**Kick-off: self-driving warehouse carrier**

Our dealers sell to small warehouses that still push cartons around on trolleys. They want a self-driving carrier with a flat load deck and a touch screen on a mast. A worker loads it, picks a destination and walks away.

**Work.** It carries 100 kg in cartons with a 600 x 400 mm footprint, at up to 1.2 m/s. It works for eight hours on a charge and finds its own dock; a hand charger must fit too. The deck is at most 450 mm above the floor. The middle of the screen is between 1,000 and 1,300 mm up.

**Room.** At most 850 mm long, 600 mm wide and 1,400 mm high. It turns on the spot inside a 1.0 m circle. Empty, it weighs no more than 70 kg, because dealers deliver by van and load it by hand.

**Site.** Dry indoor concrete, often dusty, with ramps of 5% and joints or sills of 8 mm, which it meets at 0.6 m/s or more. Drinks get spilled on the deck. People lean on the screen: allow 100 N, pushing backward, with the deck empty.

**Safety.** People walk in the same aisles, so ISO 3691-4 applies, with personnel detection at PL d. A stop button must be within reach of someone standing. One person must be able to push a dead machine out of the way.

**Service.** A dealer's mechanic changes the battery or a drive wheel with hand tools.

**Business.** We plan 600 a year. Works cost is to stay under 6,500 euros, and tooling for the whole product under 40,000 euros.

**Means.** Our shop saws, turns, mills, laser cuts, folds, welds and powder coats. Regular suppliers do plastic and rubber moulding, castings, extrusions, bent tube, springs, gears, plating and circuit board assembly. Motors, sensors and computers come from the trade.

The designer's answer:

**What the floor and the load ask**

Carriers of this type weigh about 55 kg. My piece estimate is higher: frame 17.5, covers and decks 12, mast and head 5.4, battery 7.4, electronics 4.4, drive modules 12 and castors 3.2 come to about 62 kg. I calculate with 162 kg loaded.

On a 5% ramp, gravity takes 162 x 9.81 x 0.05 = 79 N and rolling drag at 2% another 32 N, so 111 N in all. On dusty concrete I count on a friction of 0.4, so the driven tyres need at least 280 N on them between them.

**Turning in a 1 m circle**

Two driven wheels on one axle steer by their speed difference. With that axle at the rear castors' place, 260 mm back, the nose would sweep a radius of about 680 mm. In the middle, the front corner sweeps 443 mm, a 0.89 m circle. So the drive wheels sit in the middle, 400 mm apart, with a castor near each corner.

**Keeping the drive wheels on the floor**

Six rigid wheels would lift a drive wheel over any hollow. A rocking bogie would put part of the payload on the tyres and give more grip, but it carries that payload through pivots. The ramp doesn't need it.

I bolt the four castors to the frame and let each drive wheel slide upright on two 16 mm rods, 12 mm each way. Two springs of 5 N/mm, pressed from 57.5 to 42 mm, give 155 N. With about 55 N of module weight, each tyre presses with 210 N whatever the load. Two tyres at 0.4 give 168 N against the 111 N needed.

The tyre's middle is 53 mm outboard of the rods, so 210 N makes 11 N m, shared by two long ball bushes. Even on half of a bush's 70 mm length, that is 160 N against a rating of 1,230 N.

The castors carry the other 1,170 N and are rated 1,470 N each. Their wheels are 100 mm. On an 8 mm sill a 75 mm wheel would need 0.78 of its load as push, and a 100 mm wheel needs 0.65.

**Drive and brakes**

The ramp takes 111 / 2 x 0.085 = 4.7 N m per wheel, and 1.2 m/s is 135 rpm on a 170 mm tyre. A bought hub motor gives 7 N m rated and 15 peak with no gearing. A gearmotor would add a gearbox and a coupling at each wheel for the dealer to look after.

Each motor has a spring-applied brake of 10 N m, together 235 N at the floor. With a 50 ms delay, a loaded stop from 1.2 m/s takes 0.56 m on clean concrete and 0.75 m on dust. Down a dusty 5% ramp only 168 - 79 = 89 N brakes it, and it takes 1.37 m. A latching hand lever behind each tyre lifts the brake without power, so a dead machine rolls.

**Seeing people in time**

A switching bumper can't absorb a 0.75 m stop, so people must be detected without contact. Two scanners at opposite corners would see all round, but a second one would press hard on the cost aim. One safety laser scanner stands in the middle of the front and also supplies the navigation scans. It looks out of a 50 mm slot whose rear wall is a V, which leaves it about 262 degrees.

Its fields reach 0.3 to 2 m ahead, chosen by the wheel encoders. At full speed the 2 m cover the 1.37 m down the ramp and the 0.08 m run in the scanner's 70 ms. Its two safety outputs and the stop button's two contacts act on two relays in series, which cut the drives and drop the brakes.

**Frame, deck and the height of the bay**

Castor, 3 mm bottom plate, pad, battery and terminals stack to 308 mm. The undersides of the top tubes are at 371 mm, which leaves 63 mm for terminal screws and leads. That puts the deck at 400 mm.

The frame is welded from 25 x 2 mm square tube on the laser-cut plate. If 1,000 N stood on the middle of one 395 mm beam, the stress would be 1,000 x 395 / 4 / 1,228 = 80 MPa, against 235 for the steel.

The decks are 4 mm aluminium, 3.8 kg in all. The same in steel would weigh 11 kg and use up nearly all of the mass limit. They lie over the hood's edge like a lid, on a sponge seal, so spills run off outside. Behind the mast's foot, 615 x 500 mm is free for cartons.

**Covers without big moulds**

A moulded body would use up the tooling budget. At 600 a year I laser cut, fold and weld 1.2 mm steel instead, which asks for plain bends and wide rolled corners of 35 mm. The head is different: it needs a screen recess, bosses and ribs in one small shell, so it is the only moulded piece, in ABS. The wheel carriers and axle caps hold fits for rods and axle, and are milled from aluminium.

**Mast and head**

A folded channel, 155 x 55 mm and 1.5 mm thick, carries the head and hides five leads behind a screwed cover. The 100 N push acts 630 mm above its foot: 63 N m, or about 13 MPa in the channel. Six M6 screws in two rows, 74 mm apart, take 285 N each into a tapped 6 mm plate between two frame arms. That plate is the most stressed piece in this path, at 145 MPa, against 235 for the steel, if its welded ends are taken as hinged. The screen leans back 30 degrees toward a standing reader. Its middle is at 1,027 mm: 120 mm higher, a pull of about 100 N would tip the empty carrier forward.

**Power and leads**

Computers, screen, cameras, scanner, brakes, contactor and lights draw about 49 W. With 30 W allowed for average driving that is 79 W. A 25.6 V, 30 Ah battery holds 768 Wh. Its sixteen 15 Ah cells, 33 mm across, take 132 x 132 mm of a 197 x 166 mm case. Two copper plates at the rear meet the dock, and a socket beside the main switch takes the hand charger.

The motor driver lies on the bottom plate, with the computer and our power board on shelves over it. Motor, brake and scanner leads pass the plate through three grommets. Under each motor's lead a tray keeps it off the floor.

**Building and mending it**

The order is frame, castors, light rails, drive modules, electrics, battery, skirt, scanner, hood, rear panel, front deck, mast and head, then the main deck. Six screws and the main deck open the bay with the mast in place. The battery is under one strap with four screws. With the main deck off and its leads unplugged, a drive wheel comes free with four screws from below.

**Check against the brief**

- Payload and carton: met; 80 MPa of 235 with all of it on one beam, and 615 x 500 mm free for 600 x 400.
- Speed: met, 1.2 m/s at 135 rpm; the motor's 200 W at 7 N m make 273 rpm.
- Eight hours: not shown with a new battery, missed as it ages. It leaves for the dock at 15% charge, after 768 x 0.85 / 79 = 8.3 h; with 25 Ah it would leave after 6.9 h. That is 3% in hand on a guessed 30 W for driving, and once ageing has taken more, it must top up in breaks. Eight hours at 80% of the capacity ask for 79 x 8 / 0.85 / 0.8 = 929 Wh, so a 40 Ah battery. The 79 W is to be measured before that choice, and room for it found in the bay.
- Dock and hand charger: receiver, charging plates and socket are fitted; docking is to be tested.
- Deck and screen: met, 400 mm for at most 450, and 1,027 mm for 1,000 to 1,300.
- Size: met as drawn, within 850 x 600 x 1,400 mm. It is 772 mm long from the head's lower edge, which stands 3 mm before the bumper, to the charging plates, about 1,130 mm high over the stop button, and 500 mm wide, or 520 with the castors swung out.
- Turning circle: met as drawn, 0.89 m for 1.0 m.
- Mass: about 62 kg by estimate, for at most 70; to be weighed.
- Ramp: met on even concrete, 168 N of grip for 111 N. With both drive wheels in a 10 mm dip, the springs leave 110 N on each tyre and 88 N of grip, so it can stall there. Before release they must be changed to leave 111 / 0.4 / 2 = 139 N on each.
- Sills of 8 mm: to be tested. At 0.6 m/s it carries 29 J, and lifting a pair of castors takes up to 7 J, depending on where the load stands. Loaded, it can't start over even a 6 mm step from standstill: that needs about 316 N, and the tyres grip with 252 N at best.
- Spills: to be tested.
- Push of 100 N: strength and tipping met by calculation, standing firm missed. Empty, it tips backward at about 130 N with the castors in their worst position, but it leans by up to 3 degrees on its springs first. That takes load off the braked tyres: at 100 N, only 30 x 1.03 / 0.225 = 137 N is left on the two. They grip with 82 N at best, so it rolls back under the push, and whoever leans on it can fall. Pulled forward, it tips at about 115 N, with little in hand. The castors must stand further apart, until the push leaves 100 / 0.4 = 250 N on the two tyres, enough for dust. How far is to be worked out for a push or pull from any side, with the safety edge fitted and within the size, screen height and turning circle allowed, and then tested. This, the changed springs and the safety edge astern hold up release; like the 40 Ah battery, they aren't in the model below yet, so mass, size and turning circle are to be checked again with all four.
- ISO 3691-4 and PL d: missed astern; the rest is to be validated, with stops measured. The 98 degrees astern are blind, so reversing is held to 0.15 m/s, and docks and turning places need marking and 0.5 m of free room. That is the price of one scanner. Someone behind it can still be struck, so a PL d safety edge must run round the rear, below the charging plates and clear of the dock, and act on the same relays. From 0.3 m/s it would stop in 0.06 m on dust, too far for an edge that fits the turning circle; from 0.15 m/s it takes 0.02 m, or 0.03 m down the ramp. The charging plates stand 32 mm out from the rear wall, so the edge must reach at least 62 mm, while the width leaves 50 mm at each side. Its shape, its evaluation unit and a dock that reaches over it are to be worked out.
- Stop button: met, on top of the head, about 1,130 mm up; ISO 13850 advises 600 to 1,700 mm.
- Pushing it dead: brake levers fitted; effort to be tested.
- Service with hand tools: to be tested.
- Cost and tooling: not costed. The single scanner, folded covers, bought hub motors and single mould serve them, but 6,500 and 40,000 euros aren't shown to be kept: parts, labour and tools must be priced before release.

design.py (build123d, millimetres) builds the pieces and their assembly, and ends with product, the parts list, where each made piece names the folder of its shop programs. Its other words: bodies: what moves as one, the first standing still; joins: how the copies of a body hold; joints: a tree, each at 0 in the pose drawn; holds_by: the pair that keeps a setting, or hand, or load; flexible: thin and springy; stops: copies that meet at the end of a range; rolls: how it runs on the floor; springs: their two ends; cables: drawn only; order: each copy with the way it comes from, and how far; show: about six seconds of the product at work; along: threaded on before the wire is fixed; carries: the load of its use; yearly: how many are made in a year; spec: the ratings, loads, sizes and flows of such a product; drives: what moves each axis; tools: tool points with their payload. Part 1 of 4:

FILE: design.py
"""Warehouse carrier with a tablet mast: two braked hub motors on sprung guides, four castors, 100 kg on the deck. The front is -y, its left side +x."""
import functools
import math

from build123d import *


# ---------------------------------------------------------------- body
WIDTH, LENGTH, CORNER_R = 500, 710, 35
HEM_Z, SLOT_FLOOR_Z, SLOT_TOP_Z, DECK_Z = 100, 155, 205, 400
FLARE = 30  # the bumper's hem stands this far before the body
SLOT_END_Y, NOSE_Y, NOSE_W = -105, -265, 106  # the V wall behind the lidar
SKIN, SKIN_R = 1.2, 1.6  # cover sheet and its inside bend radius
SEAM, HOOD_GAP, COVER_GAP, LEDGE = 0.8, 2, 0.4, 4  # between weldments; round the ceiling; round let-in parts; floor behind the V wall
BEAD_D, BEAD_WALL, BEAD_R = 8, 1, 33  # a tube, welded in flush, rounds the bumper's lower edge
BEAD_SEAM, BEAD_SEAM_Y = (9, 7.2), -335  # the sheet meets it this high above the hem, in front and from that place back
EYE_W, EYE_H, EYE_Z = 92, 22, 223  # window of the base camera
LIGHT_Z, LIGHT_H, LIGHT_START_Y = 180, 30, -80
LIGHT_END_X = 195  # where the band ends on the rear wall
DIFFUSER_T, PANE_T, LAP = 3, 1.5, 5
DECK_T = 4  # the decks lie over the hood's top edge like a lid, so that spills run off outside
SEAL_T, SEAL_GAP, SEAL_W, SEAL_TAIL = 3, 2, 3.6, (1.5, 5)  # sponge seals under their rim and in their seam, squeezed by a third
TAB_T, TAB_W, TAB_UP, TAB_IN, TAB_HOLE = 2, 18, 20, 24, 15
STAY_L, STAY_W, STAY_Z, STAY_YS = 21, 20, 386, (-290, 200)  # stays on the side rails hold the hood's top edge
FRONT_Y, REAR_Y = -LENGTH / 2, LENGTH / 2
INSIDE_X, INSIDE_Y = WIDTH / 2 - SKIN, LENGTH / 2 - SKIN
BUMPER_H = SLOT_FLOOR_Z - SKIN - HEM_Z
CEILING_TOP_Z = SLOT_TOP_Z + SKIN
BUMPER_LEAN = math.atan2(FLARE, BUMPER_H)
BEAD_X, BEAD_Y = (WIDTH - BEAD_D) / 2, FRONT_Y - FLARE + BEAD_D / 2 * (1 + math.sin(BUMPER_LEAN)) / math.cos(BUMPER_LEAN)

# ---------------------------------------------------------------- castors
CASTOR_X, CASTOR_Y = 175, 260
CASTOR_D, CASTOR_W, CASTOR_HUB_D, CASTOR_TRAIL = 100, 32, 76, 35
CASTOR_H, CASTOR_PLATE, CASTOR_PLATE_T, CASTOR_HOLES = 125, (100, 85), 3, (80, 60)
FORK_GAP, FORK_T, RACE_D, RACE_H, CASTOR_PIN_D = 40, 2.5, 64, 10, 10

# ---------------------------------------------------------------- frame
PLATE_W, PLATE_L, PLATE_T, PLATE_R = 490, 700, 3, 30
TUBE, TUBE_WALL, TUBE_R, VENT_D = 25, 2, 3, 4
RAIL_X, SIDE_RAIL_X, ARM_X = 112.5, 210, 80
BEAM_YS = (-185, 0, CASTOR_Y)
BOLSTER_L, SIDE_RAIL_L, OUTRIGGER_L = 440, 680, 70
SEAT_T, SEAT_L, GUSSET, GUSSET_HOLE = 6, 90, 50, 16
PLATE_Z = CASTOR_H
FLOOR_Z = PLATE_Z + PLATE_T  # top of the bottom plate
FRAME_TOP_Z = DECK_Z - DECK_T
HOOD_TOP_Z = FRAME_TOP_Z - SEAL_GAP
RAIL_L = 2 * CASTOR_Y - TUBE
POST_L = FRAME_TOP_Z - FLOOR_Z - 2 * TUBE
BEAM_L = 2 * SIDE_RAIL_X - TUBE
SEAT_W = 2 * ARM_X - TUBE
STAY_X = SIDE_RAIL_X + TUBE / 2
STAY_HOLE = INSIDE_X - TAB_HOLE - STAY_X

# ---------------------------------------------------------------- drive modules
# All four castors are bolted to the frame and carry the load. Each drive wheel slides upright on two rods, and two springs press it down:
# with its own weight that is 210 N on each tyre, whatever the load and wherever it stands, and 110 N in a dip of 10 mm.
TYRE_D, TYRE_W, TRACK = 170, 50, 400
AXLE_Z = TYRE_D / 2
AXLE_D, AXLE_FLAT, AXLE_BORE, AXLE_COLLAR_D = 16, 6.5, 8, 22  # the flat lies 6.5 from the axis
RIM_D, YOKE_D, MAGNET_D, MAGNET_T, MAGNETS = 134, 122, 115, 3, 30
STATOR_D, STATOR_BORE, STATOR_L, TEETH = 108, 66, 28, 27
BEARING_BORE, BEARING_D, BEARING_W, BEARING_XS = 17, 35, 10, (-18, 16)  # 6003
BRAKE_D, BRAKE_DISC, BRAKE_DISC_T, BRAKE_GAP, BRAKE_LEAD = 116, (64, 104), 1.5, 0.2, (6.5, 22)  # on the motor's inboard side
LEVER_L, LEVER_W, LEVER_T, LEVER_X, LEVER_RING, LEVER_GRIP, LEVER_THROW = 100, 12, 4, -33, 4, (12, 50), 25  # the brake's hand release, behind the tyre
CARRIER_X, CARRIER_W, CARRIER_T, CARRIER_R, TRAVEL = 145, 32, 20, 10, 12  # the wheel rises and falls by 12
CRANK_Y, CRANK_ANGLE, CRANK_DROP = 56, 55, 22  # both ends step down to make room for the springs
GUIDE_X, GUIDE_Y, GUIDE_HOLE_D, OUTRIGGER_Y = 147, 106, 18, 141
ROD_D, ROD_SEAT_D, ROD_L, ROD_SUNK, ROD_THREAD_L = 15.99, 16, 145, 14, 22  # linear shaft 16 g6 in an H7 seat, M8 at both ends
BUSH_BORE, BUSH_D, BUSH_L, BUSH_FLANGE, BUSH_PCD, BUSH_SINK = 16.04, 28, 70, (37, 48, 6), 38, (7.5, 4.1)  # LMK16L: flange across flats, across corners, thick
SPRING_D, SPRING_WIRE, SPRING_COILS, SPRING_FREE = 25, 2.5, 7, 57.5  # 5 N/mm; 77 N as fitted, 17 N at the lower stop
STOP_RING_D, STOP_WASHER = 26, (24, 8.4, 2)  # rubber ring and ISO 7093 washer at the rod's top
CAP_L, CAP_H, BLOCK_R = 100, 47, 3
CAP_GAP, CAP_SLOT, CAP_HOLES = 0.5, 16.4, (16, 28)
BUFFER_D, BUFFER_Y = 20, 36
M4_THREAD_H, M4_DRILL_H, LEAD_IN = 10, 13, 0.5  # blind holes
TRAY_L, TRAY_W, TRAY_DROP, TRAY_T, TRAY_LIP = 76, 110, 7, 1.5, 12
TRAY_FLANGE, TRAY_HOLE_Y, TRAY_HOLE_Z = (90, 22), 24, -21
WELL, WELL_X, ARCH_H, ARCH_GAP = (71, 166), 193.5, 60, 0.2  # cut-out for tyre and brake, and the box over it; both clear the tyre with the buffers squeezed to half
MOTOR_LEAD_X, FLOOR_HOLE_D = 58, 25
ROD_X, CARRIER_END_Y = GUIDE_X - CARRIER_X, GUIDE_Y + CARRIER_W / 2
SEAT_Z = CARRIER_T - CRANK_DROP  # the springs' seats, from the axle
SPRING_L, BUFFER_H = PLATE_Z - AXLE_Z - SEAT_Z, PLATE_Z - AXLE_Z - CARRIER_T - TRAVEL
ROD_Z = AXLE_Z + SEAT_Z - ROD_SUNK
STOP_RING_T = ROD_Z + ROD_L - FLOOR_Z - BUSH_L - TRAVEL
AXLE_SHOULDER = CARRIER_X + CARRIER_W / 2 - TRACK / 2  # from the tyre's middle
AXLE_END = AXLE_SHOULDER - CARRIER_W
BRAKE_X = AXLE_SHOULDER + LEAD_IN

# ---------------------------------------------------------------- mast and head
MAST_Y, MAST_W, MAST_D, MAST_T, MAST_R = -335, 155, 55, 1.5, 2.5
FLANGE_W, FLANGE_L, FLANGE_T, FLANGE_Y = 180, 92, 4, -306
FLANGE_PITCH = 50
FLANGE_ROWS, MAST_HOLE_D, DECK_HOLE_D = 74, 36, 44
COLLAR_H, COLLAR_T, COLLAR_SET_BACK = 42, 3, 5
RETURN_W, MAST_SCREW_X, MAST_SCREW_Z, MAST_SCREW_PITCH, MAST_COVER_W = 21, 65, 65, 180, 147
CHIN_Z, CHIN_OUT, CHIN_LAND, CHIN_LIP, CHIN_ANGLE = 890, 45, 10, 14, 45
CHIN_WINDOW, CHIN_WINDOW_S = (120, 44), 33
CHIN_CAMERA_S, BAR_H, BAR_T = 27, 22, 2
HEAD_Y, HEAD_Z, HEAD_TILT = -342, 1034, 30  # middle of its face; low, so that a push or pull on it tips less
HEAD_W, HEAD_H, HEAD_D, HEAD_R, HEAD_EDGE_R = 212, 182, 44, 20, 4
HEAD_WALL, HEAD_DRAFT, ROOT_R, HEAD_PLATE_T, CRADLE_GAP, RIM_GAP = 2.5, 1.5, 0.8, 2, 0.8, 0.5
SCREEN, SCREEN_R, SCREEN_T, SCREEN_V = (185, 116), 4, 1.5, -8
LCD, LCD_BODY, LCD_DEPTH = (162, 102), (172, 108), 7
BOSSES, BOSS_D, INSERT_D, INSERT_L, HEAD_PILLAR_L = (176, 152), 10, 5, 8, 25
BUTTON_X, BUTTON_DEPTH, BUTTON_HOLE_D = 45, 23, 16.25
STOP_KEY = (1.7, 9.8)  # IEC 60947-5-1 key recess: its width, and its reach from the middle
HEAD_HOLE_D, HEAD_HOLE_V = 35, -54
TABLET, TABLET_HOLES, TABLET_V = (100, 64), (92, 56), 10  # interface computer
SPEAKER, SPEAKER_V, ANTENNA, ANTENNA_V = (48, 26, 14), 68, (45, 14, 1), 68
RIB_X, RIB_ROOT, RIB_TIP, RIB_L = 16, (1.5, 11), (0.85, 5.5), 36  # beside the stop button
RIM_Z = RIM_GAP - HEAD_D
BOSS_Z = HEAD_PLATE_T + HEAD_PILLAR_L - HEAD_D
MAST_Z = DECK_Z + FLANGE_T
ARM_L = BEAM_YS[0] - TUBE / 2 - (FLANGE_Y - SEAT_L / 2)

# ---------------------------------------------------------------- sensors and electrics
LIDAR_Y, LIDAR_HOOD_D, LIDAR_TOP_D, LIDAR_H = -322, 52, 46, 78
LIDAR_BASE, LIDAR_BASE_H, LIDAR_BASE_R, LIDAR_BEVEL, LIDAR_SET_BACK = 80, 27, 8, 6, 6  # the safety scanner's case lies under the slot's floor, its middle behind the hood's
LIDAR_HOLES, LIDAR_PLATE, LIDAR_PLATE_HOLES = 64, (136, 84), (112, 40)
LIDAR_SOCKET, LIDAR_WINDOW, LIDAR_PLUG, LIDAR_LEAD_Y = (18, 10, 6), (28, 20), (18, 34, 12), -226  # it is plugged from below
CAMERA, CAMERA_HOLES, CAMERA_PLUG_X, CAMERA_SET_BACK = (90, 25, 25), 45, 38, 4
LENSES = ((-33, 9), (0, 6), (14, 4), (33, 9))  # place across, diameter
BRACKET_W, BRACKET_H, BRACKET_FOOT, BRACKET_T = 62, 28, 22, 1.5
BATTERY, BATTERY_Y, BATTERY_POLE, POLE_H = (197, 166, 170), 132, (70, 58), 6
BATTERY_DATA = (70, -58)  # CAN socket of its management board
PAD, PAD_R, PAD_T, PAD_X, PAD_GAPS = (50, 150), 5, 5, 65, (3.7, 3.3)  # foam, squeezed 26% under the battery and 34% over it
STRAP_W, STRAP_T, STRAP_FOOT, STRAP_HOLE, STRAP_PITCH = 50, 3, 24, 15, 30  # flat bar
DRIVER, DRIVER_Y, DRIVER_HOLES, DRIVER_PORT_Z = (150, 97, 31), -102, (140, 60), 24
RESISTOR, RESISTOR_Y, RESISTOR_HOLES, RESISTOR_TAG_X = (65, 47, 24), -185, (35, 37), 42
SHELF, SHELF_Y, SHELF_T, SHELF_LIP, PILLARS, PILLAR_L = (194, 156), -94, 2, 14, (176, 120), 60
BOARD, BOARD_T, BOARD_HOLES, STANDOFF_L = (150, 110), 1.6, (140, 100), 8
COMPUTER, COMPUTER_PORT_Z = (124, 110, 40), 16
EAR_T = 3  # mounting ears of the bought units
FUSE_AT, FUSE_POLES, FUSE_EARS, FUSE_H = (78, 324), 30, 62, 14
FUSE_LID, FUSE_LID_Z, FUSE_LID_WALL = (50, 25, 20), 8, 1.5
CONTACTOR_AT, CONTACTOR_POLES, CONTACTOR_EARS, CONTACTOR_H = (-74, 300), 24, 54, 46
PANEL, PANEL_Z, PANEL_T, PANEL_HOLES, HATCH = (230, 210), 240, 1.5, (214, 194), (200, 180)
SWITCH_V, SWITCH_HOLE_D, SWITCH_DEPTH, SWITCH_POLES = 55, 22.3, 36, 30
SWITCH_KEY, KEY_PLAY = (3.2, 12.95), 0.2  # IEC 60947-5-1 key recess: its width, and its reach from the middle
SOCKET_X, SOCKET_FLATS = 78, 15  # GX16
PANEL_FUSE_X, PANEL_FUSE_HOLE_D, PANEL_FUSE_FLATS, PANEL_FUSE_L = 48, 12.3, 11.2, 34
VENT, VENT_PITCH, VENTS, VENT_V = (36, 5), 12, 15, 6
SONAR_D, SONAR_X, SONAR_Z, RECEIVER_D, RECEIVER_V, SENSOR_L, SENSOR_PLAY = 18, 160, 235, 12, -26, 22, 0.3  # they look astern
DOCK, DOCK_R, DOCK_V, DOCK_SCREW_X, DOCK_BORE_D, DOCK_WINDOW = (200, 40, 29), 6, -58, 90, 8, (152, 18)  # the contacts stand 8 beyond the switch's knob
CONTACT, CONTACT_X, CONTACT_R, CONTACT_HOLES, CONTACT_SUNK, SLEEVE_D = (60, 26, 5), 50, 4, 36, 4, 7
LIGHT_RAIL_X, LIGHT_RAIL_L, LIGHT_RAIL_H, LIGHT_RAIL_T = 233.5, 400, 66, 1.5
LIGHT_RAIL_FOOT, LIGHT_RAIL_HOLE, LIGHT_RAIL_PITCH, LIGHT_RAIL_LIP = (50, 24), 15, 30, 11
LED_STRIP, LED_PITCH = (390, 10), 16
TIE_BASE, TIE_H, BUNDLE_D, POWER_LEAD_D, MAST_TIE_ZS, RAIL_TIE_YS = 19, 4, 12, 5.5, (560, 680, 800), (60, 140)
DRAG_WIRE_AT, LIDAR_TIE_Y = (88, -78), -262
ENCODER_LEAD_Z, ENCODER_LEAD_OFF = 170, 4.2  # between driver and shelf; from the middle of the lidar's bundle
LIDAR_BASE_Y = LIDAR_Y + LIDAR_SET_BACK
BATTERY_Z = FLOOR_Z + PAD_GAPS[0]
STRAP_SPAN, STRAP_H = BATTERY[1] + 2, BATTERY[2] + sum(PAD_GAPS)
SHELF_ZS = (FLOOR_Z + PILLAR_L, FLOOR_Z + 2 * PILLAR_L + SHELF_T)
BOARD_Z = SHELF_ZS[1] + STANDOFF_L
LIGHT_RAIL_Y = LIGHT_START_Y + LIGHT_RAIL_L / 2
# Headers on the power board, from its middle; only those that may be swapped without harm are alike
PLUGS = {"right light": (-60, 44), "receiver": (-47, 44), "supply": (-34, 44), "coil": (-16, 44), "socket": (-2.5, 36.5), "charge": (13, 44), "dock": (21.7, 44), "can": (32, 44),
         "right sonar": (43.5, 44), "left sonar": (53, 44), "left light": (62, 44), "battery": (66, 28),
         "stop": (-59, -44), "right brake": (-44.5, -44), "left brake": (-27.3, -44), "head": (-14, -44), "lidar": (14, -44), "computer": (28, -44), "button": (39, -44), "serial": (54, -44)}
COMPUTER_PORTS = {"lidar": -46, "head": -26, "head camera": -6, "base camera": 12, "supply": 30, "serial": 48}
DRIVER_PORTS = {"right": -MOTOR_LEAD_X, "plus": -12, "minus": 12, "can": 32, "left": MOTOR_LEAD_X}

# ---------------------------------------------------------------- standard parts
CLEAR = {3: 3.4, 4: 4.5, 5: 5.5, 6: 6.6, 8: 9}  # ISO 273 clearance holes
CORE = {4: 3.3, 5: 4.2, 6: 5, 8: 6.8}  # tap drills
PITCH = {3: 0.5, 4: 0.7, 5: 0.8, 6: 1, 8: 1.25}
CLINCH_HOLE, CLINCH_D, CLINCH_H, STANDOFF_D = 5.4, 7.9, 2, 4.2  # M4 clinch nut, M3 clinch standoff
WELD_NUT_HOLE, WASHER_T, SMALL_WASHER_T = 10.5, 1.6, 0.8  # DIN 929 M8; ISO 7089 M8 and DIN 127 M6; ISO 7089 M4
CSK_D = 11.2  # ISO 10642 M5
LUG_T, LUG_L, LUG_D = 1, 26, 6.8  # M6 ring terminal
SMALL_LUG_L, TAP_LUG_L, SMALL_LUG_D = 19, 24, 4.4  # M4 and M6 ring terminals for 1.5 mm2
POLE_CAP_D, SHRINK_T = 15.6, 0.6  # a rubber cap covers the ring, and heat-shrink sleeve the rest
# Hole, bore, panel, and the flanges' diameter and thickness
GROMMETS = {"Floor grommet": (FLOOR_HOLE_D, 19, PLATE_T, 30, 2), "Mast grommet": (MAST_HOLE_D, 30, FLANGE_T, 42, 2.5), "Head grommet": (HEAD_HOLE_D, 28, HEAD_PLATE_T, 42, 2.2)}

UP = (Align.CENTER, Align.CENTER, Align.MIN)
DOWN = (Align.CENTER, Align.CENTER, Align.MAX)
SIDES = (1, -1)


def grid(size, x=0, y=0):
    """The four corners of a hole pattern about (x, y)."""
    return [(x + i * size[0] / 2, y + j * size[1] / 2) for i in SIDES for j in SIDES]


def folded(points, t, r):
    """Section of a folded strip: one face runs through the points, the metal lies to its left, r is the inside radius."""
    corners = [Vector(p) for p in points]
    ways = [(b - a).normalized() for a, b in zip(corners, corners[1:])]
    edges, ends = [], []
    for shift in (0, t):
        left = [Vector(-w.Y, w.X) * shift for w in ways]
        first = at = corners[0] + left[0]
        for k, (a, b) in enumerate(zip(ways, ways[1:])):
            turn = math.atan2(a.cross(b).Z, a.dot(b))
            back = (r + t if turn > 0 else r) * math.tan(abs(turn) / 2)
            start, end = corners[k + 1] - a * back + left[k], corners[k + 1] + b * back + left[k + 1]
            edges += [Edge.make_line(at, start), Edge.make_tangent_arc(start, a, end)]
            at = end
        edges.append(Edge.make_line(at, corners[-1] + left[-1]))
        ends.append((first, corners[-1] + left[-1]))
    return Face(Wire.combine(edges + [Edge.make_line(a, b) for a, b in zip(*ends)])[0])


def outline(*points):
    """A flat face inside the points."""
    return Face(Wire.make_polygon(points))


def blind_hole(d, core, thread_h, drill_h):
    """Half section of a tapped or reamed blind hole with its drill point, to be revolved."""
    return outline((0, 0), (d / 2, 0), (d / 2, -thread_h), (core / 2, -thread_h), (core / 2, -drill_h), (0, -drill_h - core / 2 / math.tan(math.radians(70))))


@functools.cache
def hole_tool(d, core, thread_h, drill_h):
    with BuildPart() as tool:
        with BuildSketch(Plane.XZ):
            add(blind_hole(d, core, thread_h, drill_h))
        revolve(axis=Axis.Z)
    return tool.part


M4_HOLE = (4, CORE[4], M4_THREAD_H, M4_DRILL_H)

# Hole patterns that two pieces share
CASTORS = grid((2 * CASTOR_X, 2 * CASTOR_Y))
CASTOR_BOLTS = [p for x, y in CASTORS for p in grid(CASTOR_HOLES, x, y)]
GUIDES = grid((2 * GUIDE_X, 2 * GUIDE_Y))
BUSH_HOLES = (BUSH_PCD * math.cos(math.radians(45)),) * 2
BUSH_SCREWS = [p for x, y in GUIDES for p in grid(BUSH_HOLES, x, y)]
FLOOR_HOLES = [(s * MOTOR_LEAD_X, 0) for s in SIDES] + [(0, LIDAR_LEAD_Y)]
CARRIER_HOLES = grid(CAP_HOLES) + [(0, s * BUFFER_Y) for s in SIDES]
ROD_SEATS = [(ROD_X, s * GUIDE_Y) for s in SIDES]
FLANGE_SCREWS = [(i * FLANGE_PITCH, j * FLANGE_ROWS / 2) for j in (-1, 1) for i in (-1, 0, 1)]
# Tabs and gussets as x, y and the turn about z
SKIRT_TABS = [(s * INSIDE_X, y, 90 + 90 * s) for s in SIDES for y in (-295, -130)]
HOOD_TABS = [(s * INSIDE_X, -95, 90 + 90 * s) for s in SIDES] + [(s * 165, INSIDE_Y, -90) for s in SIDES]
GUSSET_ROWS = ((0, -1), (0, 1), (1, 1), (2, 1))  # the beam, and its side
GUSSETS = [(s * BEAM_L / 2, BEAM_YS[k] + way * TUBE / 2, {(1, 1): 90, (1, -1): 180, (-1, 1): 0, (-1, -1): -90}[s, way]) for s in SIDES for k, way in GUSSET_ROWS]
TAB_SCREWS = [(x + TAB_HOLE * math.cos(math.radians(a)), y + TAB_HOLE * math.sin(math.radians(a))) for x, y, a in SKIRT_TABS + HOOD_TABS]
DECK_SCREWS = [tuple((Location((x, y), a) * Pos(GUSSET_HOLE, GUSSET_HOLE)).position)[:2] for x, y, a in GUSSETS]
FRONT_DECK_SCREWS, MAIN_DECK_SCREWS = ([p for p in DECK_SCREWS if s * (p[1] - BEAM_YS[0]) < 0] for s in SIDES)
LIGHT_RAIL_SCREWS = grid((2 * (LIGHT_RAIL_X - LIGHT_RAIL_HOLE), LIGHT_RAIL_PITCH), 0, LIGHT_RAIL_Y)
STRAP_SCREWS = grid((STRAP_PITCH, STRAP_SPAN + 2 * STRAP_HOLE), 0, BATTERY_Y)
DRIVER_SCREWS = grid(DRIVER_HOLES, 0, DRIVER_Y) + grid(RESISTOR_HOLES, 0, RESISTOR_Y)
EAR_SCREWS = [(at[0] + s * ears / 2, at[1]) for at, ears in ((FUSE_AT, FUSE_EARS), (CONTACTOR_AT, CONTACTOR_EARS)) for s in SIDES]
PILLAR_SPOTS = grid(PILLARS, 0, SHELF_Y)
BOARD_SPOTS = grid(BOARD_HOLES) + [(0, s * BOARD_HOLES[1] / 2) for s in SIDES]
SHELF_SPOTS = [(x, SHELF_Y + y, z) for z, spots in zip(SHELF_ZS, (grid(BOARD_HOLES), BOARD_SPOTS)) for x, y in spots]
LIDAR_PLATE_SCREWS = grid(LIDAR_PLATE_HOLES, 0, LIDAR_BASE_Y)
NUTS_BELOW, NUTS_ABOVE = STRAP_SCREWS + DRIVER_SCREWS + EAR_SCREWS + PILLAR_SPOTS + BUSH_SCREWS, LIDAR_PLATE_SCREWS + [DRAG_WIRE_AT]
MAST_SCREWS = [(s * MAST_SCREW_X, MAST_SCREW_Z + k * MAST_SCREW_PITCH) for s in SIDES for k in range(4)]
LUG_SCREWS, CONTACT_SCREWS = ([(s * (CONTACT_X + i * CONTACT_HOLES / 2), 0) for s in SIDES] for i in (-1, 1))

# Frames of the head, from the foot of the mast's front face, and of the chin, from its lower bend
HEAD = Plane((0, HEAD_Y - MAST_Y, HEAD_Z - MAST_Z), (1, 0, 0), (0, -math.cos(math.radians(HEAD_TILT)), math.sin(math.radians(HEAD_TILT))))
SLANT = Plane((0, 0, 0), (1, 0, 0), (0, -math.cos(math.radians(CHIN_ANGLE)), -math.sin(math.radians(CHIN_ANGLE))))
CHIN_RISE = CHIN_OUT / math.tan(math.radians(CHIN_ANGLE))
CRADLE = HEAD.from_local_coords((0, -HEAD_H / 2 - CRADLE_GAP, -HEAD_D))  # the corner that the head sits in
MAST_L = CRADLE.Z + (MAST_D - CRADLE.Y) / math.tan(math.radians(HEAD_TILT))  # at its back
# The top wall of the head, in the head's own frame
HEAD_TOP = Location((0, HEAD_H / 2, RIM_Z), (HEAD_DRAFT - 90, 0, 0)) * Pos(0, BUTTON_DEPTH + RIM_Z)


# ================================================================ frame
def make_bottom_plate():
    with BuildPart() as plate:
        with BuildSketch():
            RectangleRounded(PLATE_W, PLATE_L, PLATE_R)
            with GridLocations(2 * WELL_X, 0, 2, 1):
                RectangleRounded(*WELL, 5, mode=Mode.SUBTRACT)
            with Locations((0, LIDAR_BASE_Y - LAP)):  # the lidar rises through this notch
                RectangleRounded(LIDAR_BASE + 4, LIDAR_BASE + 4 + 2 * LAP, 3, mode=Mode.SUBTRACT)
            for spots, d in ((CASTOR_BOLTS, WELD_NUT_HOLE), (GUIDES, GUIDE_HOLE_D),
                             (TAB_SCREWS + LIGHT_RAIL_SCREWS, CLEAR[4]), (NUTS_BELOW + NUTS_ABOVE, CLINCH_HOLE), (FLOOR_HOLES, FLOOR_HOLE_D)):
                with Locations(*spots):
                    Circle(d / 2, mode=Mode.SUBTRACT)
        extrude(amount=PLATE_T)
    return plate.part


def square_tube(length, vent=False):
    """Frame tube along x about its middle; closed lengths have a vent in one side."""
    with BuildPart() as tube:
        with BuildSketch(Plane.YZ):
            RectangleRounded(TUBE, TUBE, TUBE_R)
            RectangleRounded(TUBE - 2 * TUBE_WALL, TUBE - 2 * TUBE_WALL, TUBE_R - TUBE_WALL, mode=Mode.SUBTRACT)
        extrude(amount=length / 2, both=True)
        if vent:
            Cylinder(VENT_D / 2, TUBE, rotation=(90, 0, 0), align=UP, mode=Mode.SUBTRACT)
    return tube.part


def make_rail():
    return square_tube(RAIL_L, vent=True)


def make_bolster():
    return square_tube(BOLSTER_L)


def make_outrigger():
    """With rail and wheel arch it boxes in the plate under a guide bush."""
    return square_tube(OUTRIGGER_L)


def make_post():
    return square_tube(POST_L, vent=True)


def make_beam():
    return square_tube(BEAM_L, vent=True)


def make_side_rail():
    return square_tube(SIDE_RAIL_L)


def make_mast_arm():
    return square_tube(ARM_L)


def make_mast_seat():
    with BuildPart() as seat:
        with BuildSketch():
            RectangleRounded(SEAT_W, SEAT_L, 3)
            Circle(DECK_HOLE_D / 2, mode=Mode.SUBTRACT)
            with Locations(*FLANGE_SCREWS):
                Circle(6 / 2, mode=Mode.SUBTRACT)  # M6
        extrude(amount=SEAT_T)
    return seat.part


def make_gusset():
    with BuildPart() as gusset:
        with BuildSketch():
            Polygon((LAP, 0), (GUSSET, 0), (GUSSET, 2 * LAP), (2 * LAP, GUSSET), (0, GUSSET), (0, LAP), align=None)
            with Locations((GUSSET_HOLE, GUSSET_HOLE)):
                Circle(5 / 2, mode=Mode.SUBTRACT)  # M5
        extrude(amount=SEAT_T)
    return gusset.part


def make_hood_stay():
    with BuildPart() as stay:
        with BuildSketch():
            Rectangle(STAY_L, STAY_W, align=(Align.MIN, Align.CENTER))
            fillet(vertices().group_by(Axis.X)[-1], 3)
            with Locations((STAY_HOLE, 0)):
                Circle(4 / 2, mode=Mode.SUBTRACT)  # M4
        extrude(amount=SEAT_T)
    return stay.part


def make_wheel_arch():
    """A folded box that shuts the tyre out of the electrics bay; its corners are welded."""
    x, y, low = WELL[0] / 2 + SKIN, WELL[1] / 2 + SKIN, ARCH_H - SKIN_R - SKIN
    with BuildPart() as arch:
        for plane, half, other in ((Plane.XZ, x, y), (Plane.YZ, y, x)):
            with BuildSketch(plane):
                add(folded([(half, 0), (half, ARCH_H + SKIN), (-half, ARCH_H + SKIN), (-half, 0)], SKIN, SKIN_R))
            extrude(amount=other - SKIN_R - 2 * SKIN, both=True)
            with BuildSketch(plane):  # below the corner reliefs each wall runs on to its neighbour
                with GridLocations(2 * half - SKIN, 0, 2, 1):
                    Rectangle(SKIN, low, align=(Align.CENTER, Align.MIN))
            extrude(amount=other - SKIN - ARCH_GAP, both=True)
    return arch.part


# ================================================================ covers
def make_hood_front():
    with BuildPart() as wall:
        with BuildSketch():
            add(folded([(-WIDTH / 2, SLOT_END_Y), (-WIDTH / 2, FRONT_Y), (WIDTH / 2, FRONT_Y), (WIDTH / 2, SLOT_END_Y)], SKIN, CORNER_R - SKIN))
        extrude(amount=HOOD_TOP_Z - SLOT_TOP_Z)
        with BuildSketch(Plane.XZ):
            with Locations((0, EYE_Z - SLOT_TOP_Z)):
                SlotOverall(EYE_W, EYE_H)
        extrude(amount=LENGTH, mode=Mode.SUBTRACT)
    return wall.part


def make_hood_rear():
    with BuildPart() as wall:
        with BuildSketch():
            add(folded([(WIDTH / 2, SLOT_END_Y), (WIDTH / 2, REAR_Y), (-WIDTH / 2, REAR_Y), (-WIDTH / 2, SLOT_END_Y)], SKIN, CORNER_R - SKIN))
        extrude(amount=HOOD_TOP_Z - HEM_Z)
        with BuildSketch(Plane.XY.offset(LIGHT_Z - HEM_Z)):  # light bands, round the rear corners
            with Locations((LIGHT_END_X, LIGHT_START_Y)):
                Rectangle(WIDTH, LENGTH, align=(Align.MIN, Align.MIN))
            mirror(about=Plane.YZ)
        extrude(amount=LIGHT_H / 2, both=True, mode=Mode.SUBTRACT)
        with BuildSketch(Plane.XZ):  # service hatch
            with Locations((0, PANEL_Z - HEM_Z)):
                RectangleRounded(*HATCH, 10)
                with GridLocations(*PANEL_HOLES, 2, 2):
                    Circle(CLINCH_HOLE / 2)
            with Locations(*[(s * SONAR_X, SONAR_Z - HEM_Z) for s in SIDES]):
                Circle((SONAR_D + SENSOR_PLAY) / 2)
        extrude(amount=-LENGTH, mode=Mode.SUBTRACT)
    return wall.part


@functools.cache
def skirt_form():
    """The room inside the bumper's outer face, from the bead's seam up; z = 0 is the hem."""
    over = BUMPER_H / 2
    with BuildPart() as form:
        with BuildSketch(Plane.YZ):
            Polygon((FRONT_Y - 1.5 * FLARE, -over), (SLOT_END_Y - SEAM, -over), (SLOT_END_Y - SEAM, BUMPER_H + over), (FRONT_Y + FLARE / 2, BUMPER_H + over), align=None)
        extrude(amount=WIDTH / 2, both=True)
        fillet(form.faces().sort_by(Axis.Y)[0].edges().filter_by(Axis.X, reverse=True), CORNER_R)
        with BuildSketch(Plane.YZ):
            add(outline((FRONT_Y - FLARE, BEAD_SEAM[0]), (BEAD_SEAM_Y, BEAD_SEAM[1]), (0, BEAD_SEAM[1]), (0, BUMPER_H), (FRONT_Y - FLARE, BUMPER_H)))
        extrude(amount=WIDTH, both=True, mode=Mode.INTERSECT)
    return form.part


def make_bumper():
    walls = skirt_form().faces().filter_by(lambda f: abs(f.normal_at().Z) < 0.9).sort_by(Axis.Y)[:-1]
    with BuildPart() as bumper:
        add(Solid.thicken(Shell(walls), -SKIN))
    return bumper.part


def make_bumper_bead():
    """z = 0 is its centre line."""
    end = SLOT_END_Y - SEAM
    with BuildPart() as bead:
        with BuildLine() as path:
            FilletPolyline((-BEAD_X, end), (-BEAD_X, BEAD_Y), (BEAD_X, BEAD_Y), (BEAD_X, end), radius=BEAD_R)
        with BuildSketch(Plane((-BEAD_X, end, 0), z_dir=(0, -1, 0))):
            Circle(BEAD_D / 2)
            Circle(BEAD_D / 2 - BEAD_WALL, mode=Mode.SUBTRACT)
        sweep(path=path.line)
    return bead.part


def v_wall(back=0):
    """The line of the wall behind the lidar, from right to left."""
    end = INSIDE_X - COVER_GAP
    return [(x, y + back) for x, y in ((-end, SLOT_END_Y - 1), (-NOSE_W / 2, NOSE_Y), (NOSE_W / 2, NOSE_Y), (end, SLOT_END_Y - 1))]


def make_slot_floor():
    with BuildPart() as floor:
        with BuildSketch():
            add(skirt_form().faces().sort_by(Axis.Z)[-1].moved(Pos(0, 0, -BUMPER_H)))
            add(outline(*v_wall(LEDGE)), mode=Mode.SUBTRACT)
            with Locations((0, LIDAR_Y)):
                Circle(LIDAR_HOOD_D / 2 + 1, mode=Mode.SUBTRACT)
        extrude(amount=SKIN)
    return floor.part


def make_slot_wall():
    with BuildPart() as wall:
        with BuildSketch():
            add(folded(v_wall(), SKIN, SKIN_R))
        extrude(amount=SLOT_TOP_Z - SLOT_FLOOR_Z)
    return wall.part


def hood_outline(inset=0):
    return RectangleRounded(WIDTH - 2 * inset, LENGTH - 2 * inset, CORNER_R - inset, mode=Mode.PRIVATE)


def make_slot_ceiling():
    with BuildPart() as ceiling:
        with BuildSketch():
            add(hood_outline(SKIN + HOOD_GAP))
            with Locations((0, SLOT_END_Y - SEAM)):
                Rectangle(WIDTH, LENGTH, align=(Align.CENTER, Align.MIN), mode=Mode.SUBTRACT)
            add(outline(*v_wall(LEDGE)), mode=Mode.SUBTRACT)
        extrude(amount=SKIN)
    return ceiling.part


def make_cover_tab():
    with BuildPart() as tab:
        with BuildSketch(Plane.XZ):
            add(folded([(0, TAB_UP), (0, 0), (TAB_IN, 0)], TAB_T, TAB_T))
        extrude(amount=TAB_W / 2, both=True)
        with Locations((TAB_HOLE, 0)):
            Hole(CLINCH_HOLE / 2)
    return tab.part


def make_front_deck():
    """It stays under the mast; the seam lies on the front beam."""
    with BuildPart() as deck:
        with BuildSketch():
            add(hood_outline())
            with Locations((0, BEAM_YS[0] - SEAL_GAP / 2)):
                Rectangle(WIDTH, LENGTH, align=(Align.CENTER, Align.MIN), mode=Mode.SUBTRACT)
            with Locations((0, FLANGE_Y)):
                Circle(DECK_HOLE_D / 2, mode=Mode.SUBTRACT)
                with Locations(*FLANGE_SCREWS):
                    Circle(CLEAR[6] / 2, mode=Mode.SUBTRACT)
        extrude(amount=DECK_T)
        with Locations(*[(x, y, DECK_T) for x, y in FRONT_DECK_SCREWS]):
            CounterSinkHole(CLEAR[5] / 2, CSK_D / 2, counter_sink_angle=90)
    return deck.part


def make_deck():
    """With its screws out it slides back and is lifted by its edge, with the mast in place, for battery, boards and wiring."""
    with BuildPart() as deck:
        with BuildSketch():
            add(hood_outline())
            with Locations((0, BEAM_YS[0] + SEAL_GAP / 2)):
                Rectangle(WIDTH, LENGTH, align=(Align.CENTER, Align.MAX), mode=Mode.SUBTRACT)
        extrude(amount=DECK_T)
        with Locations(*[(x, y, DECK_T) for x, y in MAIN_DECK_SCREWS]):
            CounterSinkHole(CLEAR[5] / 2, CSK_D / 2, counter_sink_angle=90)
    return deck.part


def make_rim_seal():
    """A P-section, joined to a ring: its tail sticks inside the hood, and its bulb lies on the hood's edge, z = 0."""
    with BuildPart() as seal:
        for outer, inner, high in ((0, SEAL_W, SEAL_T), (SKIN, SKIN + SEAL_TAIL[0], -SEAL_TAIL[1])):
            with BuildSketch():
                add(hood_outline(outer))
                add(hood_outline(inner), mode=Mode.SUBTRACT)
            extrude(amount=high)
    return seal.part


def make_seam_seal():
    """It sticks on the front deck's rear edge, y = 0."""
    with BuildPart() as seal:
        Box(WIDTH, SEAL_T, DECK_T + SEAL_GAP - SEAL_T, align=(Align.CENTER, Align.MIN, Align.MAX))
    return seal.part


def make_light_diffuser():
    with BuildPart() as diffuser:
        with BuildSketch():
            add(folded([(INSIDE_X, LIGHT_START_Y - LAP), (INSIDE_X, INSIDE_Y), (LIGHT_END_X - LAP, INSIDE_Y)], DIFFUSER_T, CORNER_R - SKIN - DIFFUSER_T))
        extrude(amount=LIGHT_H / 2 + LAP, both=True)
    return diffuser.part


def make_light_rail():
    """The web's outer face is x = 0; a lip along the top and a short foot point inward."""
    bend = 2 + LIGHT_RAIL_T
    with BuildPart() as rail:
        with BuildSketch(Plane.XZ):
            add(folded([(0, 2 * bend), (0, LIGHT_RAIL_H), (-LIGHT_RAIL_LIP, LIGHT_RAIL_H)], LIGHT_RAIL_T, 2))
        extrude(amount=LIGHT_RAIL_L / 2, both=True)
        with BuildSketch(Plane.XZ):
            add(folded([(-LIGHT_RAIL_FOOT[1], 0), (0, 0), (0, 3 * bend)], LIGHT_RAIL_T, 2))
        extrude(amount=LIGHT_RAIL_FOOT[0] / 2, both=True)
        with Locations(*[(-LIGHT_RAIL_HOLE, s * LIGHT_RAIL_PITCH / 2) for s in SIDES]):
            Hole(CLINCH_HOLE / 2, 2 * LIGHT_RAIL_T)
    return rail.part


def make_base_window():
    with BuildPart() as pane:
        with BuildSketch():
            SlotOverall(EYE_W + 2 * LAP, EYE_H + 2 * LAP)
            for x, d in LENSES:
                with Locations((x, 0)):
                    Circle(d / 2, mode=Mode.SUBTRACT)
        extrude(amount=PANE_T)
    return pane.part


def make_camera_bracket():
    with BuildPart() as bracket:
        with BuildSketch(Plane.YZ):
            add(folded([(0, BRACKET_H), (0, 0), (BRACKET_FOOT, 0)], BRACKET_T, 2))
        extrude(amount=BRACKET_W / 2, both=True)
        with BuildSketch(Plane.XZ):
            with Locations(*[(s * CAMERA_HOLES / 2, EYE_Z - CEILING_TOP_Z) for s in SIDES]):
                Circle(CLEAR[3] / 2)
        extrude(amount=-BRACKET_T, mode=Mode.SUBTRACT)
    return bracket.part


def make_lidar_plate():
    with BuildPart() as plate:
        with BuildSketch():
            RectangleRounded(*LIDAR_PLATE, 6)
            RectangleRounded(*LIDAR_WINDOW, 3, mode=Mode.SUBTRACT)
            with GridLocations(LIDAR_HOLES, LIDAR_HOLES, 2, 2):
                Circle(CLEAR[3] / 2, mode=Mode.SUBTRACT)
            with GridLocations(*LIDAR_PLATE_HOLES, 2, 2):
                Circle(CLEAR[4] / 2, mode=Mode.SUBTRACT)
        extrude(amount=PLATE_T)
    return plate.part


# ================================================================ drive module
@functools.cache
def carrier_profile():
    """The wheel carrier from the side, about the motor's axis: a bar that is cranked down at both ends."""
    foot = CRANK_Y + CRANK_DROP / math.tan(math.radians(CRANK_ANGLE))
    half = [(CRANK_Y, 0), (foot, -CRANK_DROP), (CARRIER_END_Y, -CRANK_DROP)]
    with BuildSketch() as profile:
        add(folded([(-y, z) for y, z in reversed(half)] + half, CARRIER_T, CARRIER_R))
        ends = vertices().group_by(Axis.X)
        fillet(ends[0] + ends[-1], BLOCK_R / 2)
    return profile.face()


def make_wheel_carrier():
    """The same on both sides, with the wheel at +x. The origin lies on the motor's axis."""
    with BuildPart() as carrier:
        with BuildSketch(Plane.YZ):
            add(carrier_profile())
            Circle(AXLE_D / 2, mode=Mode.SUBTRACT)
        extrude(amount=CARRIER_W / 2, both=True)
        with Locations(*[(x, y, SEAT_Z) for x, y in ROD_SEATS]):
            CounterBoreHole(CLEAR[8] / 2, ROD_SEAT_D / 2, ROD_SUNK)
        mouths = carrier.edges().filter_by(GeomType.CIRCLE).filter_by_position(Axis.Z, SEAT_Z - 0.01, SEAT_Z + 0.01)
        chamfer(mouths.filter_by(lambda e: abs(e.radius - ROD_SEAT_D / 2) < 0.01), LEAD_IN)
        with Locations(*[(x, y, CARRIER_T) for x, y in CARRIER_HOLES]):
            Hole(6 / 2, CARRIER_T)  # M6
    return carrier.part


def make_wheel_spring():
    """Closed ends; drawn as fitted."""
    with BuildPart() as spring:
        Cylinder(SPRING_D / 2, SPRING_L, align=UP)
        Hole(SPRING_D / 2 - SPRING_WIRE)
    return spring.part


def make_axle_cap():
    """The block under the axle, with the wheel at +x. It bears on the axle's flat and stays clear of the carrier, so that its screws squeeze the axle."""
    with BuildPart() as cap:
        with BuildSketch(Plane.XY.offset(-CAP_H)):
            RectangleRounded(CARRIER_W, CAP_L, BLOCK_R)
            with GridLocations(*CAP_HOLES, 2, 2):
                Circle(CLEAR[6] / 2, mode=Mode.SUBTRACT)
        extrude(amount=CAP_H - CAP_GAP)
        Box(CARRIER_W, CAP_SLOT, AXLE_FLAT, align=DOWN, mode=Mode.SUBTRACT)
        with Locations(*[Location((-CARRIER_W / 2, s * TRAY_HOLE_Y, TRAY_HOLE_Z), (0, -90, 0)) for s in SIDES]):
            add(hole_tool(*M4_HOLE), mode=Mode.SUBTRACT)
    return cap.part

def make_cable_tray():
    """It keeps the motor's lead off the floor. x = 0 is the axle cap's inboard face, z = 0 the motor's axis."""
    top, clear = TRAY_T - TRAY_DROP, 2 * (2 + TRAY_T)
    with BuildPart() as tray:
        with BuildSketch(Plane.YZ.offset(-TRAY_L)):
            add(folded([(-TRAY_W / 2, TRAY_LIP - TRAY_DROP), (-TRAY_W / 2, -TRAY_DROP), (TRAY_W / 2, -TRAY_DROP), (TRAY_W / 2, TRAY_LIP - TRAY_DROP)], TRAY_T, 2))
        extrude(amount=TRAY_L - clear)
        with BuildSketch(Plane.XZ):
            add(folded([(0, top - TRAY_FLANGE[1]), (0, top), (-2 * clear, top)], TRAY_T, 2))
        extrude(amount=TRAY_FLANGE[0] / 2, both=True)
        with BuildSketch(Plane.YZ):
            with Locations(*[(s * TRAY_HOLE_Y, TRAY_HOLE_Z) for s in SIDES]):
                Circle(CLEAR[4] / 2)
        extrude(amount=-TRAY_T, mode=Mode.SUBTRACT)
    return tray.part


# ================================================================ mast and head
def make_mast_flange():
    with BuildPart() as flange:
        with BuildSketch():
            RectangleRounded(FLANGE_W, FLANGE_L, 6)
            Circle(MAST_HOLE_D / 2, mode=Mode.SUBTRACT)
            with Locations(*FLANGE_SCREWS):
                Circle(CLEAR[6] / 2, mode=Mode.SUBTRACT)
        extrude(amount=FLANGE_T)
    return flange.part


def make_mast():
    """A channel, open to the rear. Its sides run on as the cheeks of the chin and cradle the head."""
    half, bend, chin = MAST_W / 2, MAST_R + MAST_T, CHIN_Z - MAST_Z
    slope = math.tan(math.radians(HEAD_TILT))
    top = MAST_L - bend / slope
    with BuildPart() as mast:
        with BuildSketch():
            add(folded([(RETURN_W - half, MAST_D), (-half, MAST_D), (-half, 0), (half, 0), (half, MAST_D), (half - RETURN_W, MAST_D)], MAST_T, MAST_R))
        extrude(amount=top)
        with Locations((0, 0, chin - CHIN_LAND)):
            Box(MAST_W, 2 * bend, MAST_L, align=UP, mode=Mode.SUBTRACT)
        for x in (-half, half - MAST_T):
            with BuildSketch(Plane.YZ.offset(x)):
                low = chin - CHIN_LAND + MAST_T  # a relief above the bend's end, closed by the weld
                add(outline((bend, low), (0, low), (0, chin), (-CHIN_OUT, chin + CHIN_RISE), (-CHIN_OUT, top), (bend, top)))
            extrude(amount=MAST_T)
        with Locations(HEAD.location * Pos(0, -HEAD_H / 2 - CRADLE_GAP, -HEAD_D)):
            Box(HEAD_W, 2 * HEAD_H, HEAD_H, align=(Align.CENTER, Align.MIN, Align.MIN), mode=Mode.SUBTRACT)
        with BuildSketch(Plane.XZ.offset(-MAST_D)):
            with Locations(*MAST_SCREWS):
                Circle(CLINCH_HOLE / 2)
        extrude(amount=MAST_T, mode=Mode.SUBTRACT)
    return mast.part


def make_mast_collar():
    half = MAST_W / 2 + COLLAR_T
    with BuildPart() as collar:
        with BuildSketch():
            add(folded([(half, COLLAR_SET_BACK), (half, MAST_D + COLLAR_T), (-half, MAST_D + COLLAR_T), (-half, COLLAR_SET_BACK)], COLLAR_T, MAST_R + MAST_T))
        extrude(amount=COLLAR_H)
    return collar.part


def make_mast_cover():
    with BuildPart() as cover:
        with BuildSketch():
            with Locations((0, COLLAR_H + SEAM)):
                RectangleRounded(MAST_COVER_W, MAST_L - COLLAR_H - 3 * SEAM, 2, align=(Align.CENTER, Align.MIN))
            with Locations(*MAST_SCREWS):
                Circle(CLEAR[4] / 2, mode=Mode.SUBTRACT)
        extrude(amount=SKIN)
    return cover.part


def make_chin():
    with BuildPart() as chin:
        with BuildSketch(Plane.YZ):
            add(folded([(-CHIN_OUT, CHIN_RISE + CHIN_LIP), (-CHIN_OUT, CHIN_RISE), (0, 0), (0, -CHIN_LAND)], MAST_T, 2))
        extrude(amount=MAST_W / 2 - MAST_T, both=True)
        with BuildSketch(SLANT):
            with Locations((0, CHIN_WINDOW_S)):
                RectangleRounded(*CHIN_WINDOW, 3)
        extrude(amount=-MAST_T, mode=Mode.SUBTRACT)
    return chin.part


def make_chin_window():
    with BuildPart() as pane:
        with BuildSketch():
            RectangleRounded(CHIN_WINDOW[0] + 2 * LAP, CHIN_WINDOW[1] + 2 * LAP, 3)
        extrude(amount=PANE_T)
    return pane.part


def make_camera_bar():
    with BuildPart() as bar:
        with BuildSketch():
            RectangleRounded(MAST_W - 2 * MAST_T, BAR_H, 1)
            with GridLocations(CAMERA_HOLES, 0, 2, 1):
                Circle(CLEAR[3] / 2, mode=Mode.SUBTRACT)
            with Locations((CAMERA_PLUG_X, 0)):
                RectangleRounded(14, 10, 3, mode=Mode.SUBTRACT)  # for the camera's plug
        extrude(amount=BAR_T)
    return bar.part


def make_head_plate():
    inset = HEAD_WALL + COVER_GAP
    with BuildPart() as plate:
        with BuildSketch():
            RectangleRounded(HEAD_W - 2 * inset, HEAD_H - 2 * inset, HEAD_R - inset)
            with GridLocations(*BOSSES, 2, 2):
                Circle(CLEAR[4] / 2, mode=Mode.SUBTRACT)
            with Locations(*grid(TABLET_HOLES, 0, TABLET_V)):
                Circle(STANDOFF_D / 2, mode=Mode.SUBTRACT)
            with Locations((0, HEAD_HOLE_V)):
                Circle(HEAD_HOLE_D / 2, mode=Mode.SUBTRACT)
            with Locations((0, SPEAKER_V)):  # sound slots
                with GridLocations(6, 0, 6, 1):
                    SlotOverall(16, 3, rotation=90, mode=Mode.SUBTRACT)
        extrude(amount=HEAD_PLATE_T)
    return plate.part


@functools.cache
def head_form(inset=0):
    """The head's outside, or with an inset the room in it. Its face is z = 0, and it opens to -z."""
    with BuildPart() as form:
        with BuildSketch(Plane.XY.offset(RIM_Z)):
            RectangleRounded(HEAD_W - 2 * inset, HEAD_H - 2 * inset, HEAD_R - inset)
        extrude(amount=-RIM_Z - inset, taper=HEAD_DRAFT)
        fillet(form.edges().group_by(Axis.Z)[-1], HEAD_EDGE_R - inset)
    return form.part


@functools.cache
def head_moulding():
    """The head's shell as it leaves the mould."""
    boss_l = -BOSS_Z - HEAD_WALL
    lean = boss_l * math.tan(math.radians(0.5))
    with BuildPart() as shell:
        add(head_form())
        add(head_form(HEAD_WALL), mode=Mode.SUBTRACT)
        with BuildSketch(Plane.XY.offset(-HEAD_WALL)):  # ledge under the screen's frame
            with Locations((0, SCREEN_V)):
                RectangleRounded(SCREEN[0] + 2 * HEAD_WALL, SCREEN[1] + 2 * HEAD_WALL, SCREEN_R + HEAD_WALL)
        extrude(amount=-SCREEN_T)
        with Locations(*[(x, y, BOSS_Z) for x, y in grid(BOSSES)]):
            Cone(BOSS_D / 2, BOSS_D / 2 + lean, boss_l, align=UP)
        inner_face = shell.faces().filter_by(Plane.XY).filter_by_position(Axis.Z, -HEAD_WALL - 0.01, -HEAD_WALL + 0.01)[0]
        fillet([e for wire in inner_face.inner_wires() for e in wire.edges()], ROOT_R)
        with BuildSketch():
            with Locations((0, SCREEN_V)):
                RectangleRounded(SCREEN[0] + 2 * ROOT_R, SCREEN[1] + 2 * ROOT_R, SCREEN_R + ROOT_R)
        extrude(amount=-SCREEN_T, mode=Mode.SUBTRACT)
        fillet(shell.edges().filter_by_position(Axis.Z, -SCREEN_T - 0.01, -SCREEN_T + 0.01).filter_by(Plane.XY), ROOT_R)
        with BuildSketch():
            with Locations((0, SCREEN_V)):
                RectangleRounded(LCD_BODY[0] + 2, LCD_BODY[1] + 2, 2)
        extrude(amount=-SCREEN_T - HEAD_WALL, mode=Mode.SUBTRACT)
        for s in SIDES:  # these ribs carry a blow on the stop button
            for size, depth in ((RIB_ROOT, HEAD_WALL - 0.5), (RIB_TIP, HEAD_WALL + RIB_L)):
                with BuildSketch(Plane.XY.offset(-depth)):
                    with Locations((s * RIB_X - BUTTON_X, HEAD_H / 2 - 0.7 * HEAD_WALL + (RIM_Z + depth) * math.tan(math.radians(HEAD_DRAFT)))):
                        Rectangle(*size, align=(Align.CENTER, Align.MAX))
            loft()
        with Locations(*[(x, y, BOSS_Z) for x, y in grid(BOSSES)]):
            Cylinder(INSERT_D / 2, INSERT_L + 1, align=UP, mode=Mode.SUBTRACT)
            Cone(INSERT_D / 2 - 0.1, INSERT_D / 2 - 0.1 - lean, boss_l, align=UP, mode=Mode.SUBTRACT)
    return shell.part


def make_head_shell():
    with BuildPart() as shell:
        add(head_moulding())
        with Locations(*[HEAD_TOP * Pos(s * BUTTON_X, 0) for s in SIDES]):
            Cylinder(BUTTON_HOLE_D / 2, 4 * HEAD_WALL, mode=Mode.SUBTRACT)
        with Locations(HEAD_TOP * Pos(-BUTTON_X, 0)):  # keeps the stop button from turning as it is twisted free
            Box(*STOP_KEY[::-1], 4 * HEAD_WALL, align=(Align.MIN, Align.CENTER, Align.CENTER), mode=Mode.SUBTRACT)
    return shell.part


# ================================================================ electrics bay
def make_battery_strap():
    leg, top = STRAP_SPAN / 2, STRAP_H
    with BuildPart() as strap:
        with BuildSketch(Plane.YZ):
            add(folded([(-leg - STRAP_FOOT, 0), (-leg, 0), (-leg, top), (leg, top), (leg, 0), (leg + STRAP_FOOT, 0)], STRAP_T, STRAP_T))
        extrude(amount=STRAP_W / 2, both=True)
        with GridLocations(STRAP_PITCH, STRAP_SPAN + 2 * STRAP_HOLE, 2, 2):
            Hole(CLEAR[4] / 2)
    return strap.part


def make_battery_pad():
    with BuildPart() as pad:
        with BuildSketch():
            RectangleRounded(*PAD, PAD_R)
        extrude(amount=PAD_T)
    return pad.part


def make_shelf():
    half = SHELF[1] / 2
    with BuildPart() as shelf:
        with BuildSketch(Plane.YZ):
            add(folded([(half, SHELF_T - SHELF_LIP), (half, SHELF_T), (-half, SHELF_T), (-half, SHELF_T - SHELF_LIP)], SHELF_T, SHELF_T))
        extrude(amount=SHELF[0] / 2, both=True)
        with BuildSketch():
            with GridLocations(*PILLARS, 2, 2):
                Circle(CLEAR[4] / 2)
            with Locations(*BOARD_SPOTS):
                Circle(STANDOFF_D / 2)
            with GridLocations(32, 0, 4, 1):  # warm air rises through these
                SlotOverall(90, 16, rotation=90)
        extrude(amount=SHELF_T, mode=Mode.SUBTRACT)
    return shelf.part


def make_power_board():
    with BuildPart() as board:
        with BuildSketch():
            RectangleRounded(*BOARD, 3)
            with Locations(*BOARD_SPOTS):
                Circle(3.2 / 2, mode=Mode.SUBTRACT)
        extrude(amount=BOARD_T)
    return board.part


def flatted(d, across):
    """A panel hole, or the neck in it, with two flats against turning."""
    with BuildSketch() as hole:
        Circle(d / 2)
        Rectangle(across, d, mode=Mode.INTERSECT)
    return hole.face()


def make_service_panel():
    """Seen from the rear, so that its x is the robot's -x."""
    with BuildPart() as panel:
        with BuildSketch():
            RectangleRounded(*PANEL, 8)
            with GridLocations(*PANEL_HOLES, 2, 2):
                Circle(CLEAR[4] / 2, mode=Mode.SUBTRACT)
            with Locations((0, SWITCH_V)):
                Circle(SWITCH_HOLE_D / 2, mode=Mode.SUBTRACT)
                Rectangle(*SWITCH_KEY, align=(Align.CENTER, Align.MIN), mode=Mode.SUBTRACT)
                with Locations((-SOCKET_X, 0)):
                    add(flatted(BUTTON_HOLE_D, SOCKET_FLATS), mode=Mode.SUBTRACT)  # GX16
                with GridLocations(2 * PANEL_FUSE_X, 0, 2, 1):
                    add(flatted(PANEL_FUSE_HOLE_D, PANEL_FUSE_FLATS), mode=Mode.SUBTRACT)
            with Locations((0, RECEIVER_V)):
                Circle((RECEIVER_D + SENSOR_PLAY) / 2, mode=Mode.SUBTRACT)
            with Locations((0, VENT_V)):
                with GridLocations(VENT_PITCH, 0, VENTS, 1):
                    SlotOverall(*VENT, rotation=90, mode=Mode.SUBTRACT)
            with Locations((0, DOCK_V)):
                RectangleRounded(*DOCK_WINDOW, 4, mode=Mode.SUBTRACT)
                with GridLocations(2 * DOCK_SCREW_X, 0, 2, 1):
                    Circle(CLINCH_HOLE / 2, mode=Mode.SUBTRACT)
        extrude(amount=PANEL_T)
    return panel.part


def make_contact_block():
    with BuildPart() as block:
        with BuildSketch():
            RectangleRounded(*DOCK[:2], DOCK_R)
        extrude(amount=DOCK[2])
        with BuildSketch(Plane.XY.offset(DOCK[2])):
            with GridLocations(2 * CONTACT_X, 0, 2, 1):
                RectangleRounded(CONTACT[0] + 2 * COVER_GAP, CONTACT[1] + 2 * COVER_GAP, CONTACT_R + COVER_GAP)
        extrude(amount=-CONTACT_SUNK, mode=Mode.SUBTRACT)
        with Locations(*CONTACT_SCREWS):
            Hole(CLEAR[4] / 2)
        with Locations(*LUG_SCREWS):  # sleeves keep the plastic out of the terminals' clamp
            Hole(SLEEVE_D / 2 + 0.1)
        with Locations(*[(s * DOCK_SCREW_X, 0, DOCK[2]) for s in SIDES]):
            CounterBoreHole(CLEAR[4] / 2, DOCK_BORE_D / 2, CONTACT_SUNK)
    return block.part


def make_charging_contact():
    with BuildPart() as contact:
        with BuildSketch():
            RectangleRounded(*CONTACT[:2], CONTACT_R)
            with GridLocations(CONTACT_HOLES, 0, 2, 1):
                Circle(4 / 2, mode=Mode.SUBTRACT)  # M4
        extrude(amount=CONTACT[2])
    return contact.part


# ================================================================ bought: hub motor, about x, from the tyre's middle, axle toward -x
def turned(*points):
    """A ring about x from its section, given as (x, radius)."""
    with BuildPart() as ring:
        with BuildSketch():
            add(outline(*points))
        revolve(axis=Axis.X)
    return ring.part


def make_motor_axle():
    seat, bore, collar = BEARING_BORE / 2, AXLE_BORE / 2, AXLE_COLLAR_D / 2
    inner, outer = BEARING_XS[0] + BEARING_W / 2, BEARING_XS[1] - BEARING_W / 2
    with BuildPart() as axle:
        add(turned((AXLE_END, bore), (AXLE_END, AXLE_D / 2 - 1), (AXLE_END + 1, AXLE_D / 2), (AXLE_SHOULDER, AXLE_D / 2), (AXLE_SHOULDER, collar), (-TYRE_W / 2, collar), (-TYRE_W / 2, seat),
                   (inner, seat), (inner, 10), (outer, 10), (outer, seat), (outer + BEARING_W, seat), (outer + BEARING_W, 0), (-6, 0), (-6, bore)))
        with Locations((AXLE_SHOULDER, 0, -AXLE_FLAT)):
            Box(CARRIER_W, AXLE_D, AXLE_D, align=(Align.MAX, Align.CENTER, Align.MAX), mode=Mode.SUBTRACT)
    return axle.part


@functools.cache
def make_motor_stator():
    with BuildPart() as stator:
        with BuildSketch(Plane.YZ):
            Circle(STATOR_D / 2)
            Circle(STATOR_BORE / 2, mode=Mode.SUBTRACT)
            with PolarLocations(STATOR_BORE / 2 + 5, TEETH):  # half-closed slots
                Polygon((0, -1.8), (14, -3.4), (14, -1), (18, -1), (18, 1), (14, 1), (14, 3.4), (0, 1.8), align=None, mode=Mode.SUBTRACT)
        extrude(amount=STATOR_L / 2, both=True)
        add(turned((-10, 10), (10, 10), (10, 15), (2, 15), (2, STATOR_BORE / 2), (-2, STATOR_BORE / 2), (-2, 15), (-10, 15)))  # spider
    return stator.part
